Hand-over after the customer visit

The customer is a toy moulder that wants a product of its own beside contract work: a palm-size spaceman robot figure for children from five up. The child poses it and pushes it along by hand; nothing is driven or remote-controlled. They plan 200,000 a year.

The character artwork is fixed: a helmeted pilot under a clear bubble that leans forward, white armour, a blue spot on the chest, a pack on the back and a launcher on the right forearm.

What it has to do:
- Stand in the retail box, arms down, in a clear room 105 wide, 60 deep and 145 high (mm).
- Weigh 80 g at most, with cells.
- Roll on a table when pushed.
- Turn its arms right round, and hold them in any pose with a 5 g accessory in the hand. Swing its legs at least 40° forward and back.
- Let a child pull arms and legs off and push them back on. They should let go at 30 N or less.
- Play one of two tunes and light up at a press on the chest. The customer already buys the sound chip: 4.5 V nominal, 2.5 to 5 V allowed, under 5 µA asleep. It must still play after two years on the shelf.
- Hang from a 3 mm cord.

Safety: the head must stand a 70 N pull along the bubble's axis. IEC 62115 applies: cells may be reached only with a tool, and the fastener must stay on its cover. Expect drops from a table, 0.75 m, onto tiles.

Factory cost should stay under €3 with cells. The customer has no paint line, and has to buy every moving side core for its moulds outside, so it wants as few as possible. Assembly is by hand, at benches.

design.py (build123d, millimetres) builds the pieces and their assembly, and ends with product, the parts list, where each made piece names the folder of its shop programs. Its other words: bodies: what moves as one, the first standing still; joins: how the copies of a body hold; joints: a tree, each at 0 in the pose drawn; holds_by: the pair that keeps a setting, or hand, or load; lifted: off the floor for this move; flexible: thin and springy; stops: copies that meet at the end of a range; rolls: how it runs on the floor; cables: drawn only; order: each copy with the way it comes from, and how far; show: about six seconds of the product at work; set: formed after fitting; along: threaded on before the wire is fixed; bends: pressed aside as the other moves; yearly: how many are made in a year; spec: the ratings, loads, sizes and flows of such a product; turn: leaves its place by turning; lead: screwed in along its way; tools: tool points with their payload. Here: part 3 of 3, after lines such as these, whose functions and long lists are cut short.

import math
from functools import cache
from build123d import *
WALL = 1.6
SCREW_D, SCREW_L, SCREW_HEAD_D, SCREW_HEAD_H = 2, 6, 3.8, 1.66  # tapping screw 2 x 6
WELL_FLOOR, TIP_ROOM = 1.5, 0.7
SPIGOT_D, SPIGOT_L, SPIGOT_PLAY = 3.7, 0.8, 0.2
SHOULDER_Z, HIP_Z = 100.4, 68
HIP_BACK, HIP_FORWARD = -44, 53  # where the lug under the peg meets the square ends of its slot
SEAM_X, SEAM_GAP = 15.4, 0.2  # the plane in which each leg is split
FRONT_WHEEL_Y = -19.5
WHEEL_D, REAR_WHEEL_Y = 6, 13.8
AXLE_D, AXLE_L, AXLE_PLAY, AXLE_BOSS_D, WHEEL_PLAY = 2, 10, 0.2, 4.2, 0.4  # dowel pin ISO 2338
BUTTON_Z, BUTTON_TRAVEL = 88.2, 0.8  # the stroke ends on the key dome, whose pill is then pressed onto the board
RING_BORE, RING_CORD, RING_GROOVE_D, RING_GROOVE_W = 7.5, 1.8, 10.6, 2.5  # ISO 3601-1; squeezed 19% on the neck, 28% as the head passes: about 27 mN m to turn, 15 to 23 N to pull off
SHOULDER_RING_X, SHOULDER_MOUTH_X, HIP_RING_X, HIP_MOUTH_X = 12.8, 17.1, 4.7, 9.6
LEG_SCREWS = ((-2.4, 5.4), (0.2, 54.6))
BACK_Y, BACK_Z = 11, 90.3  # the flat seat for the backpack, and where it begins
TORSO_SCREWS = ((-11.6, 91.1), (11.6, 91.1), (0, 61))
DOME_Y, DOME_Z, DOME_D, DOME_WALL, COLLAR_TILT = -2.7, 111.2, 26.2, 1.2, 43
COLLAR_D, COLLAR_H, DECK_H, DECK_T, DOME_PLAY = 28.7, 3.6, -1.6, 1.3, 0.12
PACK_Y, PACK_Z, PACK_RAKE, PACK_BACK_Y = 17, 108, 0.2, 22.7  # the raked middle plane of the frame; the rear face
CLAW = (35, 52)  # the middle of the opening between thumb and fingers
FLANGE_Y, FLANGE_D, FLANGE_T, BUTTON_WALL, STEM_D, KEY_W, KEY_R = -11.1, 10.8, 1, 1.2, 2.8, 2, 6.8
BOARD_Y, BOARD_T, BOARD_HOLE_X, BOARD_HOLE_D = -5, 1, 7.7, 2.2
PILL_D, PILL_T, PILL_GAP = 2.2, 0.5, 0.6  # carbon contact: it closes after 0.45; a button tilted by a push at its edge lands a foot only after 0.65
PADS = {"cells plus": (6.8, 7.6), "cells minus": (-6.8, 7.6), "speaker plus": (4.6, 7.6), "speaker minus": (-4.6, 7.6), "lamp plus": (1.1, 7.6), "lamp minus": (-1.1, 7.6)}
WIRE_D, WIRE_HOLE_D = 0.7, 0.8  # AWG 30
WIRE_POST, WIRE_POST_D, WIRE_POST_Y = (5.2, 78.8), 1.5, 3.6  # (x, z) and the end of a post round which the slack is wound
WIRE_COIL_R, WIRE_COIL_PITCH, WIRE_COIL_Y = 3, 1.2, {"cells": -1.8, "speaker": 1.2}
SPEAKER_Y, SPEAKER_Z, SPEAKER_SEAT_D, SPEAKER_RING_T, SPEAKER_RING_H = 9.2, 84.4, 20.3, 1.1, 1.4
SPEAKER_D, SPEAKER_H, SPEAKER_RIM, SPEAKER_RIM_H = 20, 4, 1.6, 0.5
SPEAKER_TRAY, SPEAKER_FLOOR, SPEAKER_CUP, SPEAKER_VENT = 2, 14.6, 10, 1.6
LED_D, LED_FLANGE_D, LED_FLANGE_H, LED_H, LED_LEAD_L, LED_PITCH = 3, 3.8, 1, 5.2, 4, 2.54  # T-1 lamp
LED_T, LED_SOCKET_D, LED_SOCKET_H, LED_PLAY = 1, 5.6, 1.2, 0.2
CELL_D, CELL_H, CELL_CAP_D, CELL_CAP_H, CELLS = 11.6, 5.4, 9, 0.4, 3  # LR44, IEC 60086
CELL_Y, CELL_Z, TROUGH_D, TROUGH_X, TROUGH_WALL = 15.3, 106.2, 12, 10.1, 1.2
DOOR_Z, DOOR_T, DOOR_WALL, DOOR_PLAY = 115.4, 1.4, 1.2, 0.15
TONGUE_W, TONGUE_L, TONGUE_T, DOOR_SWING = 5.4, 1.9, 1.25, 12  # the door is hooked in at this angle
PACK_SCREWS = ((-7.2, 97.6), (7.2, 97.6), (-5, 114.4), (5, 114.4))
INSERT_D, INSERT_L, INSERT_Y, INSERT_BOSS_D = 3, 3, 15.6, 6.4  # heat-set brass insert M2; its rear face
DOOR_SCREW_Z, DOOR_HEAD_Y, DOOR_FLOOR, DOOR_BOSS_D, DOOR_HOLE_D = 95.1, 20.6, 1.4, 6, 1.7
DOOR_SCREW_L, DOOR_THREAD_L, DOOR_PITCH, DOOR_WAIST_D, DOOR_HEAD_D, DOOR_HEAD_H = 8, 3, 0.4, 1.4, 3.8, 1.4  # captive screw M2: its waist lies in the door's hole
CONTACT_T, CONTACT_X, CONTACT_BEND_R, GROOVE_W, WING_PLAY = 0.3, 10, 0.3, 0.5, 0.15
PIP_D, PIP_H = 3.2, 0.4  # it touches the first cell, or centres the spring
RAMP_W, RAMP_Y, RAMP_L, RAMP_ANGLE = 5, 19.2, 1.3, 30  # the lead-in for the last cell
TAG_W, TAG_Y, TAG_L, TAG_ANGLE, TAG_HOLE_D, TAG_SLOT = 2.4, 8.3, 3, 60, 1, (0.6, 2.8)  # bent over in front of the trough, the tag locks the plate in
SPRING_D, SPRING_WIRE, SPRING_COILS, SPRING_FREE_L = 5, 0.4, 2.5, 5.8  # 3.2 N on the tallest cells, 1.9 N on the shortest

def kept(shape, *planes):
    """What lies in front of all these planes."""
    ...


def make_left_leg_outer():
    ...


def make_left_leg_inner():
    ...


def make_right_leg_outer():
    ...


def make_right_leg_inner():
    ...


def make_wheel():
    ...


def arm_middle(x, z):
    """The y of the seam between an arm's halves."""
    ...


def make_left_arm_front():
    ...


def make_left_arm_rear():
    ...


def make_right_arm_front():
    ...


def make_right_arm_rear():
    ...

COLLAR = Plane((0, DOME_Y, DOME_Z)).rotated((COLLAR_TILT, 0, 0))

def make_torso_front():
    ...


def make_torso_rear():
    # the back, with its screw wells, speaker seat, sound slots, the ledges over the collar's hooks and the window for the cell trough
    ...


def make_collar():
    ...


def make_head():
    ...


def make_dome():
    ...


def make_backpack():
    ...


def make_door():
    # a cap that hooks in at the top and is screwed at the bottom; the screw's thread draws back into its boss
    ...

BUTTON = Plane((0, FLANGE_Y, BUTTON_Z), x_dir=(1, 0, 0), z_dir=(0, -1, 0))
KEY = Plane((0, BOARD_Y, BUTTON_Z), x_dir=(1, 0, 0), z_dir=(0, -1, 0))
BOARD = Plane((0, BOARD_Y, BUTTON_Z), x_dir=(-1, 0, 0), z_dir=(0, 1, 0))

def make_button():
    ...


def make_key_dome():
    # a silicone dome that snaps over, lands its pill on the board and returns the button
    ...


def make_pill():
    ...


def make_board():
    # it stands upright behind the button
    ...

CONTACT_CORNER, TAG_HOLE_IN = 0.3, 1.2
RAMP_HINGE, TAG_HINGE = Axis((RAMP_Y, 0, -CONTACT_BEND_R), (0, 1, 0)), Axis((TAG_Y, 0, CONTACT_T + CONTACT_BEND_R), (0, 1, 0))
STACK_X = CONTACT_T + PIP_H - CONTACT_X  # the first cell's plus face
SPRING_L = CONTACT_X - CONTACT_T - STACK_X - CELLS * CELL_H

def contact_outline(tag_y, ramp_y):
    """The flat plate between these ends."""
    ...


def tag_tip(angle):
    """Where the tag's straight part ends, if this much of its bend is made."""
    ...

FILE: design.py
def make_contact(tag_angle=TAG_ANGLE):
    # a plate with a pip, two wings, a lead-in and a solder tag, which is straight until the plate is fitted
    tag_y = tag_tip(tag_angle)
    with BuildPart() as flat:
        with BuildSketch():
            Polygon(*contact_outline(tag_y, RAMP_Y + RAMP_L)[::-1], align=None)
            fillet(vertices(), CONTACT_CORNER)
            with Locations((tag_y + TAG_HOLE_IN, 0)):
                Circle(TAG_HOLE_D / 2, mode=Mode.SUBTRACT)
        extrude(amount=CONTACT_T)
        for foot, mode in ((CONTACT_T, Mode.ADD), (0, Mode.SUBTRACT)):
            with Locations((CELL_Y, 0, foot)):
                Cone(PIP_D / 2 + PIP_H, PIP_D / 2, PIP_H, align=(Align.CENTER, Align.CENTER, Align.MIN), mode=mode)
    with BuildPart() as contact:
        add(flat.part)
        for hinge, way, width, angle in ((RAMP_HINGE, 1, RAMP_W, RAMP_ANGLE), (TAG_HINGE, -1, TAG_W, tag_angle)):
            if angle:
                root = Plane((hinge.position.X, 0, CONTACT_T / 2), x_dir=(0, 1, 0), z_dir=(way, 0, 0))
                flange = kept(flat.part, root)
                add(flange, mode=Mode.SUBTRACT)
                with BuildSketch(root):
                    Rectangle(width, CONTACT_T)
                revolve(axis=hinge, revolution_arc=angle)
                add(flange.rotate(hinge, angle))
    return contact.part


def make_cell_spring():
    # soldered to the minus plate, it presses the cells together
    with BuildPart() as spring:
        with BuildSketch():
            Circle(SPRING_D / 2)
            Circle(SPRING_D / 2 - SPRING_WIRE, mode=Mode.SUBTRACT)
        extrude(amount=SPRING_L)
    return spring.part


# ---------------------------------------------------------------- Bought parts


def make_screw():
    with BuildPart() as screw:
        with BuildSketch(Plane.XZ):
            Polygon((0, -SCREW_L), (0.2, -SCREW_L), (SCREW_D / 2, 1.6 - SCREW_L), (SCREW_D / 2, 0), (SCREW_HEAD_D / 2, 0), (SCREW_HEAD_D / 2, 0.96), (1.3, SCREW_HEAD_H), (0, SCREW_HEAD_H), align=None)
        revolve(axis=Axis.Z)
        with Locations((0, 0, SCREW_HEAD_H)):
            for angle in (0, 90):
                Box(2, 0.5, 1.6, rotation=(0, 0, angle), mode=Mode.SUBTRACT)
    return screw.part


def make_door_screw():
    with BuildPart() as screw:
        with BuildSketch(Plane.XZ):
            waist_z = DOOR_THREAD_L - DOOR_SCREW_L
            Polygon((0, -DOOR_SCREW_L), (0.75, -DOOR_SCREW_L), (1, 0.25 - DOOR_SCREW_L), (1, waist_z), (DOOR_WAIST_D / 2, waist_z + 0.3), (DOOR_WAIST_D / 2, 0), (DOOR_HEAD_D / 2, 0), (DOOR_HEAD_D / 2, 0.7), (1.2, DOOR_HEAD_H), (0, DOOR_HEAD_H), align=None)
        revolve(axis=Axis.Z)
        with Locations((0, 0, DOOR_HEAD_H)):
            for angle in (0, 90):
                Box(2, 0.5, 1.4, rotation=(0, 0, angle), mode=Mode.SUBTRACT)
    return screw.part


def make_insert():
    """Its outer face lies on z = 0."""
    with BuildPart() as insert:
        Cylinder(INSERT_D / 2, INSERT_L, align=(Align.CENTER, Align.CENTER, Align.MAX))
        Hole(SCREW_D / 2)
    return insert.part


def make_friction_ring():
    with BuildPart() as o_ring:
        Torus((RING_BORE + RING_CORD) / 2, RING_CORD / 2)
    return o_ring.part


def make_axle():
    with BuildPart() as axle:
        Cylinder(AXLE_D / 2, AXLE_L, align=(Align.CENTER, Align.CENTER, Align.MIN))
        chamfer(axle.edges().filter_by(GeomType.CIRCLE), 0.2)
    return axle.part


def make_cell():
    """Its plus face lies on z = 0."""
    with BuildPart() as cell:
        Cylinder(CELL_D / 2, CELL_H - CELL_CAP_H, align=(Align.CENTER, Align.CENTER, Align.MIN))
        fillet(cell.edges().filter_by(GeomType.CIRCLE), 0.3)
        Cylinder(CELL_CAP_D / 2, CELL_H, align=(Align.CENTER, Align.CENTER, Align.MIN))
    return cell.part


def make_lamp():
    with BuildPart() as lamp:
        Cylinder(LED_D / 2, LED_H, align=(Align.CENTER, Align.CENTER, Align.MIN))
        fillet(lamp.edges().sort_by(Axis.Z)[-1], LED_D / 2 - 0.1)
        Cylinder(LED_FLANGE_D / 2, LED_FLANGE_H, align=(Align.CENTER, Align.CENTER, Align.MIN))
        with GridLocations(LED_PITCH, 0, 2, 1):
            Box(0.5, 0.5, LED_LEAD_L, align=(Align.CENTER, Align.CENTER, Align.MAX))
    return lamp.part


def make_speaker_basket():
    a, b, g = SPEAKER_D / 2 - SPEAKER_RIM - 0.8, SPEAKER_FLOOR / 2, -SPEAKER_RIM_H
    with BuildPart() as basket:
        with BuildSketch(Plane.XZ):  # 0.5 mm sheet, pressed to a tray with a flat rim
            with BuildLine():
                Polyline((0, -SPEAKER_TRAY), (b, -SPEAKER_TRAY), (a, g), (SPEAKER_D / 2, g), (SPEAKER_D / 2, g - 0.5), (a + 0.5, g - 0.5), (b + 0.4, -SPEAKER_TRAY - 0.5), (0, -SPEAKER_TRAY - 0.5), close=True)
            make_face()
        revolve(axis=Axis.Z)
        with PolarLocations((SPEAKER_CUP + SPEAKER_FLOOR) / 4, 6):
            Cylinder(SPEAKER_VENT / 2, 100, mode=Mode.SUBTRACT)
        with Locations((0, 0, -SPEAKER_H)):
            Cylinder(SPEAKER_CUP / 2, SPEAKER_H - SPEAKER_TRAY, align=(Align.CENTER, Align.CENTER, Align.MIN))  # the magnet in its cup
        fillet(basket.edges().group_by(Axis.Z)[0], 0.5)
    return basket.part


def make_speaker_cone():
    a, g, c = SPEAKER_D / 2 - SPEAKER_RIM, -SPEAKER_RIM_H, SPEAKER_CUP * 0.36
    roll, low = 0.07 * SPEAKER_D, -SPEAKER_TRAY + 0.6
    with BuildPart() as cone:
        with BuildSketch(Plane.XZ):  # rim, roll, cone and dome: one curve drawn twice, 0.25 mm apart
            with BuildLine():
                for up in (0, 0.25):
                    Line((a - 0.02, g + up), (a - 0.8, g + up))
                    ThreePointArc((a - 0.8, g + up), (a - 0.8 - roll / 2, g + up + 0.1 * roll), (a - 0.8 - roll, g + up))
                    Line((a - 0.8 - roll, g + up), (c, low + up))
                    ThreePointArc((c, low + up), (c / 2, low + up + 0.19 * c), (0, low + up + 0.25 * c))
                Line((a - 0.02, g), (a - 0.02, g + 0.25))
                Line((0, low + 0.25 * c), (0, low + 0.25 * c + 0.25))
            make_face()
        revolve(axis=Axis.Z)
    return cone.part


def make_speaker_gasket():
    with BuildPart() as gasket:
        Cylinder(SPEAKER_D / 2, SPEAKER_RIM_H, align=(Align.CENTER, Align.CENTER, Align.MAX))
        Cylinder(SPEAKER_D / 2 - SPEAKER_RIM, SPEAKER_RIM_H, align=(Align.CENTER, Align.CENTER, Align.MAX), mode=Mode.SUBTRACT)
    return gasket.part


def make_speaker_terminals():
    wide = (SPEAKER_FLOOR - SPEAKER_CUP) / 2 - 0.6
    with BuildPart() as terminals:
        with Locations((0, -(SPEAKER_FLOOR + SPEAKER_CUP) / 4, -SPEAKER_TRAY - 0.5)):
            Box(SPEAKER_CUP * 0.38, wide, 0.6, align=(Align.CENTER, Align.CENTER, Align.MAX))
        with Locations((-SPEAKER_CUP * 0.1, -(SPEAKER_FLOOR + SPEAKER_CUP) / 4, -SPEAKER_TRAY - 1.1), (SPEAKER_CUP * 0.1, -(SPEAKER_FLOOR + SPEAKER_CUP) / 4, -SPEAKER_TRAY - 1.1)):
            Cylinder(min(wide, SPEAKER_CUP * 0.2) * 0.4, 0.2, align=(Align.CENTER, Align.CENTER, Align.MAX))  # solder
    return terminals.part


# ---------------------------------------------------------------- Places

SIDES = {"left": 1, "right": -1}
TO_REAR, TO_FRONT, TO_LEFT = Rot(-90, 0, 0), Rot(90, 0, 0), Rot(0, 90, 0)
SPEAKER = Pos(0, SPEAKER_Y, SPEAKER_Z) * TO_REAR
LAMP = COLLAR.location * Pos(0, LED_T, DECK_H - DECK_T - LED_FLANGE_H)
PLUS_CONTACT, MINUS_CONTACT = (Plane((-way * CONTACT_X, 0, CELL_Z), x_dir=(0, 1, 0), z_dir=(way, 0, 0)) for way in (1, -1))
WHEELS = {f"{side} {end} wheel": (way * SEAM_X, y, WHEEL_D / 2) for side, way in SIDES.items() for end, y in (("front", FRONT_WHEEL_Y), ("rear", REAR_WHEEL_Y))}
RINGS = {f"{side} {joint}": (way * x, 0, z) for joint, x, z in (("shoulder", SHOULDER_RING_X, SHOULDER_Z), ("hip", HIP_RING_X, HIP_Z)) for side, way in SIDES.items()}

RING_OF = {joint: f"Friction ring-{i}" for i, joint in enumerate(RINGS, 1)}
SCREW_SEAT = SPIGOT_L + WELL_FLOOR


def copies(name, first, last):
    return [f"{name}-{i}" for i in range(first, last + 1)]


def wire(pad, finish, *way):
    """A wire that is soldered into its hole in the board and runs through these (point, direction) pairs."""
    start = (tuple(BOARD.from_local_coords(PADS[pad])), (0, 1, 0))
    return {"d": WIRE_D, "finish": finish, "through": [["torso", list(point), list(heading)] for point, heading in (start, *way)]}


def wire_coil(way, y):
    """One and a half turns round a post: down its outer side, and at last up its inner side."""
    (x, z), coil = WIRE_POST, []
    for quarter in range(7):
        out, up = (round(f(quarter * math.pi / 2)) for f in (math.cos, math.sin))
        coil.append(((way * (x + WIRE_COIL_R * out), y + WIRE_COIL_PITCH * quarter / 4, z - WIRE_COIL_R * up), (-way * up, 0, -out)))
    return coil


def wire_pairs():
    """Plus runs on the right, minus on the left. The wires to the rear shell are soldered while the shells lie open side by side; their slack is then wound round the posts."""
    wires, up, down = [], (0, 0, 1), (0, 0, -1)
    for pole, way, finish, contact in (("plus", -1, "red plastic", PLUS_CONTACT), ("minus", 1, "black plastic", MINUS_CONTACT)):
        lead = tuple((LAMP * Pos(way * LED_PITCH / 2, 0, -LED_LEAD_L)).position)
        terminal = tuple((SPEAKER * Pos(way * SPEAKER_CUP * 0.1, -(SPEAKER_FLOOR + SPEAKER_CUP) / 4, -SPEAKER_TRAY - 1.3)).position)
        tag = contact.from_local_coords(Vertex(tag_tip(TAG_ANGLE) + TAG_HOLE_IN, 0, 0).rotate(TAG_HINGE, TAG_ANGLE).center())
        cells_y, speaker_y = WIRE_COIL_Y.values()
        ways = {
            "cells": [((way * 7, cells_y, 92.6), down), *wire_coil(way, cells_y), ((way * 2.9, 0, 96), up), ((way * 6.4, 3.4, 103), (way * 0.5, 0.4, 0.8)), (tuple(tag), (way * 0.3, 0.9, 0.4))],
            "speaker": [((way * 5.2, speaker_y, 91), down), *wire_coil(way, speaker_y), ((way * 3, 3.2, 86.4), up), (terminal, (-way * 0.7, 0.7, 0.2))],
            "lamp": [((way * 1.1, -1.6, 92.6), down), ((way * 1.1, 1.1, 89.9), (0, 1, 0)), ((way * 1.1, 3.8, 92.6), up), ((way * 1.3, 4.7, 101), up), (lead, tuple(COLLAR.z_dir))],
        }
        wires += [wire(f"{name} {pole}", finish, *points) for name, points in ways.items()]
    return wires


def leg_steps(side):
    name, inward = side.capitalize(), [-SIDES[side], 0, 0]
    first = 1 if side == "left" else 3
    return {"group": f"{side} leg", "steps": [
        {"put": [f"{name} leg outer-1"]},
        {"put": copies("Axle", first, first + 1), "from": inward, "travel": 20},
        {"put": copies("Wheel", first, first + 1), "from": inward, "travel": 20},
        {"put": [f"{name} leg inner-1"], "from": inward, "travel": 20},
        {"put": copies("Leg screw", first, first + 1), "from": inward, "travel": 20}]}


def arm_steps(side):
    name = side.capitalize()
    return {"group": f"{side} arm", "steps": [{"put": [f"{name} arm front-1"]}, {"put": [f"{name} arm rear-1"], "from": [0, 1, 0], "travel": 25}]}


if __name__ == "__main__":
    screw, wheel, axle, cell, contact, friction_ring = make_screw(), make_wheel(), make_axle(), make_cell(), make_contact(), make_friction_ring()
    assembly = Compound(children=[
        Location() * make_torso_front(),  # Torso front-1
        Location() * make_torso_rear(),  # Torso rear-1
        *[Pos(x, SCREW_SEAT, z) * TO_REAR * screw for x, z in TORSO_SCREWS],  # Torso screw
        *[Pos(*place) * TO_LEFT * friction_ring for place in RINGS.values()],  # Friction ring
        COLLAR.location * make_collar(),  # Collar-1
        COLLAR.location * make_head(),  # Head-1
        COLLAR.location * make_dome(),  # Dome-1
        LAMP * make_lamp(),  # Lamp-1
        BUTTON.location * make_button(),  # Button-1
        KEY.location * make_key_dome(),  # Key dome-1
        KEY.location * Pos(0, 0, PILL_GAP) * make_pill(),  # Contact pill-1
        BOARD.location * make_board(),  # Sound board-1
        *[Pos(way * BOARD_HOLE_X, BOARD_Y + BOARD_T, BUTTON_Z) * TO_REAR * screw for way in (1, -1)],  # Board screw
        SPEAKER * make_speaker_basket(),  # Speaker basket-1
        SPEAKER * make_speaker_cone(),  # Speaker cone-1
        SPEAKER * make_speaker_gasket(),  # Speaker gasket-1
        SPEAKER * make_speaker_terminals(),  # Speaker terminals-1
        Location() * make_backpack(),  # Backpack-1
        *[Pos(x, BACK_Y - WALL, z) * TO_FRONT * screw for x, z in PACK_SCREWS],  # Backpack screw
        *[place.location * contact for place in (PLUS_CONTACT, MINUS_CONTACT)],  # Contact plate
        MINUS_CONTACT.location * Pos(CELL_Y, 0, CONTACT_T) * make_cell_spring(),  # Cell spring-1
        *[Pos(STACK_X + i * CELL_H, CELL_Y, CELL_Z) * TO_LEFT * cell for i in range(CELLS)],  # Cell
        Location() * make_door(),  # Battery door-1
        Pos(0, INSERT_Y, DOOR_SCREW_Z) * TO_REAR * make_insert(),  # Door insert-1
        Pos(0, DOOR_HEAD_Y, DOOR_SCREW_Z) * TO_REAR * make_door_screw(),  # Door screw-1
        Location() * make_left_arm_front(),  # Left arm front-1
        Location() * make_left_arm_rear(),  # Left arm rear-1
        Location() * make_right_arm_front(),  # Right arm front-1
        Location() * make_right_arm_rear(),  # Right arm rear-1
        Location() * make_left_leg_outer(),  # Left leg outer-1
        Location() * make_left_leg_inner(),  # Left leg inner-1
        Location() * make_right_leg_outer(),  # Right leg outer-1
        Location() * make_right_leg_inner(),  # Right leg inner-1
        *[Pos(way * (SEAM_X - SCREW_SEAT), y, z) * Rot(0, -way * 90, 0) * screw for way in SIDES.values() for y, z in LEG_SCREWS],  # Leg screw
        *[Pos(x - AXLE_L / 2, y, z) * TO_LEFT * axle for x, y, z in WHEELS.values()],  # Axle
        *[Pos(*place) * TO_LEFT * wheel for place in WHEELS.values()],  # Wheel
    ])

WHITE_PIECES = ["Torso front", "Torso rear", "Collar", "Head", "Backpack", "Battery door"] + [f"{side} {half}" for side in ("Left", "Right") for half in ("arm front", "arm rear", "leg outer", "leg inner")]
LOUDSPEAKER = "small loudspeaker 20 x 4, 32 ohm, 0.25 W"
SPEAKER_PARTS = ["Speaker basket-1", "Speaker cone-1", "Speaker gasket-1", "Speaker terminals-1"]
REARWARD, FORWARD, COLLAR_UP = [0, 1, 0], [0, -1, 0], list(COLLAR.z_dir)

product = {
    "name": "Mini Spaceman toy robot",
    "yearly": 200000,
    "pieces": {
        **{name: {"folder": name.lower().replace(" ", "_"), "material": "ABS", "finish": "white plastic"} for name in WHITE_PIECES},
        "Dome": {"folder": "dome", "material": "PC", "finish": "clear"},
        "Button": {"folder": "button", "material": "ABS", "finish": "#1d7db8 plastic"},
        "Wheel": {"folder": "wheel", "material": "acetal (POM)", "finish": "dark grey plastic"},
        "Key dome": {"folder": "key_dome", "material": "silicone", "finish": "light grey rubber"},
        "Sound board": {"folder": "sound_board", "material": "FR4", "finish": "green plastic"},
        "Contact plate": {"folder": "contact_plate", "material": "steel DC01", "finish": "nickel", "set": True},
        "Cell spring": {"folder": "cell_spring", "material": "spring steel", "finish": "nickel"},
        "Friction ring": {"bought": f"ORING {RING_BORE}x{RING_CORD}"},  # silicone, 60 Shore A, run dry; it is drawn round, as it is before the peg squeezes it
        **{name: {"bought": f"TAPPING {SCREW_D}x{SCREW_L}"} for name in ("Torso screw", "Board screw", "Backpack screw", "Leg screw")},
        "Door screw": {"bought": f"captive pan head screw M2 x {DOOR_SCREW_L}, waisted", "material": "steel", "finish": "zinc steel", "grams": 0.2, "threads": [{"male": True, "d": 2, "pitch": DOOR_PITCH, "from": [0, 0, DOOR_THREAD_L - DOOR_SCREW_L], "to": [0, 0, -DOOR_SCREW_L]}]},
        "Door insert": {"bought": f"INSERT M2x{INSERT_L}"},
        "Axle": {"bought": f"ISO2338 {AXLE_D}x{AXLE_L}"},
        "Lamp": {"bought": f"LED {LED_D}"},
        "Cell": {"bought": "alkaline button cell LR44, 1.5 V", "material": "steel", "finish": "nickel", "grams": 2},
        "Contact pill": {"bought": "carbon contact pill 2.2 x 0.5", "material": "conductive silicone rubber", "finish": "black rubber", "grams": 0.01},
        "Speaker basket": {"bought": LOUDSPEAKER, "material": "steel", "finish": "zinc steel", "grams": 2.4},
        "Speaker cone": {"bought": LOUDSPEAKER, "material": "paper or polyester film", "finish": "black plastic", "grams": 0.08, "flexible": True},
        "Speaker gasket": {"bought": LOUDSPEAKER, "material": "grey board", "finish": "grey plastic", "grams": 0.04},
        "Speaker terminals": {"bought": LOUDSPEAKER, "material": "epoxy board with solder pads", "finish": "green plastic", "grams": 0.01},
    },
    "bodies": {
        "torso": ["Torso front-1"],
        "button": ["Button-1"],
        "left arm": ["Left arm front-1", "Left arm rear-1"],
        "right arm": ["Right arm front-1", "Right arm rear-1"],
        "left leg": ["Left leg outer-1", "Left leg inner-1", *copies("Leg screw", 1, 2), *copies("Axle", 1, 2)],
        "right leg": ["Right leg outer-1", "Right leg inner-1", *copies("Leg screw", 3, 4), *copies("Axle", 3, 4)],
        **{name: [f"Wheel-{i}"] for i, name in enumerate(WHEELS, 1)},
    },
    "joins": [
        ["Left arm rear-1", "Left arm front-1", "glue"],
        ["Right arm rear-1", "Right arm front-1", "glue"],
        ["Dome-1", "Collar-1", "glue"],
        ["Lamp-1", "Collar-1", "glue"],
        ["Key dome-1", "Contact pill-1", "overmould"],
        ["Key dome-1", "Sound board-1", "press"],
        ["Speaker gasket-1", "Torso rear-1", "glue"],
        ["Cell spring-1", "Contact plate-2", "solder"],
        *[[name, "Backpack-1", "stake"] for name in copies("Contact plate", 1, 2)],
        ["Door insert-1", "Backpack-1", "press"],  # set with a hot tip
    ],
    "joints": [
        *[{"name": f"{side} shoulder", "type": "hinge", "on": "torso", "moves": f"{side} arm", "at": [way * SHOULDER_MOUTH_X, 0, SHOULDER_Z], "axis": [-1, 0, 0], "holds_by": [RING_OF[f"{side} shoulder"], f"{side.capitalize()} arm front-1"]} for side, way in SIDES.items()],
        # The figure is held in the hand while a leg is set.
        *[{"name": f"{side} hip", "type": "hinge", "on": "torso", "moves": f"{side} leg", "at": [way * HIP_MOUTH_X, 0, HIP_Z], "axis": [-1, 0, 0], "range": [HIP_BACK, HIP_FORWARD], "lifted": True, "holds_by": [RING_OF[f"{side} hip"], f"{side.capitalize()} leg inner-1"]} for side, way in SIDES.items()],
        *[{"name": name, "type": "hinge", "on": f"{name.split()[0]} leg", "moves": name, "at": list(place), "axis": [1, 0, 0]} for name, place in WHEELS.items()],
        {"name": "button", "type": "slide", "on": "torso", "moves": "button", "at": [0, FLANGE_Y, BUTTON_Z], "axis": REARWARD, "range": [0, BUTTON_TRAVEL]},
    ],
    "stops": [
        *[{"joint": f"{side} hip", "at": end, "between": [f"{side.capitalize()} leg inner-1", shell]} for side in SIDES for end, shell in ((HIP_FORWARD, "Torso front-1"), (HIP_BACK, "Torso rear-1"))],
        {"joint": "button", "at": 0, "between": ["Button-1", "Torso front-1"]},
        {"joint": "button", "at": BUTTON_TRAVEL, "between": ["Button-1", "Key dome-1"]},
    ],
    "bends": [["Key dome-1", "Button-1"]],
    "rolls": {"along": FORWARD, "wheels": [[name, f"Wheel-{i}"] for i, name in enumerate(WHEELS, 1)]},
    "tools": [{"on": f"{side.capitalize()} arm front-1", "at": [way * CLAW[0], arm_middle(*CLAW), CLAW[1]], "payload_kg": 0.005} for side, way in SIDES.items()],
    # One rail: 4.5 V from three LR44 cells, 50 mA while it plays, over the first pair of wires and a guard diode to the board. The chip sleeps between tunes, so there is no switch; the cells' own resistance limits a short circuit, so there is no fuse.
    # Button: its pill bridges the key pads on the chip's trigger input. Lamp: 7 to 11 mA from the chip's light output, second pair. Speaker: pulses of about 100 mA through the transistor, third pair.
    "cables": wire_pairs(),
    "order": [
        {"put": ["Torso front-1"]},
        {"put": ["Button-1"], "from": REARWARD, "travel": 25},
        {"group": "key", "steps": [{"put": ["Contact pill-1"]}, {"put": ["Key dome-1"], "from": FORWARD, "travel": 8}]},  # the two come out of the mould as one
        {"group": "board", "steps": [{"put": ["Sound board-1"]}, {"put": ["@key"], "from": FORWARD, "travel": 8}]},
        {"put": ["@board"], "from": REARWARD, "travel": 20},
        {"put": copies("Board screw", 1, 2), "from": REARWARD, "travel": 20},
        {"group": "head", "steps": [
            {"put": ["Collar-1"]},
            {"put": ["Lamp-1"], "from": list(-COLLAR.z_dir), "travel": 12},
            {"put": ["Head-1"], "from": COLLAR_UP, "travel": 10},
            {"put": ["Dome-1"], "from": COLLAR_UP, "travel": 18}]},
        {"put": ["@head"], "from": list(COLLAR.y_dir), "travel": 35},
        {"put": copies("Friction ring", 1, 4), "from": REARWARD, "travel": 15},
        {"group": "minus contact", "steps": [{"put": ["Contact plate-2"]}, {"put": ["Cell spring-1"], "from": [-1, 0, 0], "travel": 8}]},
        {"group": "backpack", "steps": [
            {"put": ["Backpack-1"]},
            {"put": ["Door insert-1"], "from": REARWARD, "travel": 12},
            {"put": ["Contact plate-1"], "from": REARWARD, "travel": 22},
            {"put": ["@minus contact"], "from": REARWARD, "travel": 22}]},
        {"group": "back", "steps": [
            {"put": ["Torso rear-1"]},
            {"put": ["@backpack"], "from": REARWARD, "travel": 15},
            {"put": copies("Backpack screw", 1, 4), "from": FORWARD, "travel": 20},
            {"put": SPEAKER_PARTS, "from": FORWARD, "travel": 15}]},
        {"put": ["@back"], "from": REARWARD, "travel": 25},
        {"put": copies("Torso screw", 1, len(TORSO_SCREWS)), "from": REARWARD, "travel": 30},
        *[leg_steps(side) for side in SIDES],
        *[arm_steps(side) for side in SIDES],
        *[{"put": [f"@{side} {limb}"], "from": [way, 0, 0], "travel": 25} for limb in ("leg", "arm") for side, way in SIDES.items()],
        *[{"put": [name], "from": REARWARD, "travel": 20} for name in copies("Cell", 2, CELLS)[::-1]],
        {"put": ["Cell-1"], "from": REARWARD, "travel": 20},  # tilted, it pushes the other two back against the spring and slides down the plus plate's lead-in
        {"put": ["Battery door-1"], "turn": {"at": [0, PACK_BACK_Y, DOOR_Z], "axis": [1, 0, 0], "angle": DOOR_SWING}, "path": [[0, 0, -TONGUE_L], [0, 10, 0]]},
        {"put": ["Door screw-1"], "from": REARWARD, "travel": 12, "lead": DOOR_PITCH, "at": [0, PACK_BACK_Y, DOOR_SCREW_Z]},  # it forms a thread in the door's hole on its way, and is then captive
    ],
    "show": [
        {"move": {"button": BUTTON_TRAVEL}, "seconds": 0.3},
        {"light": True, "seconds": 0.4},
        {"move": {"button": 0}, "seconds": 0.3},
        {"move": {"left shoulder": 85, "right shoulder": -30}, "seconds": 0.8},
        {"move": {"roll": 80}, "seconds": 1.2},
        {"move": {"right hip": HIP_FORWARD}, "seconds": 0.6},
        {"move": {"left hip": HIP_FORWARD, "right hip": 0}, "seconds": 0.7},
        {"move": {"left hip": 0}, "seconds": 0.5},
        {"move": {"left shoulder": 360, "right shoulder": 360}, "seconds": 1.5},
    ],
    "spec": {"size": [92, 49, 126], "grams": 70, "volts": 4.5, "loads": [{"on": "Dome-1", "newtons": 70, "way": COLLAR_UP, "at": list(COLLAR.from_local_coords((0, 0, DOME_D / 2)))}]},  # a toy's pull test
}
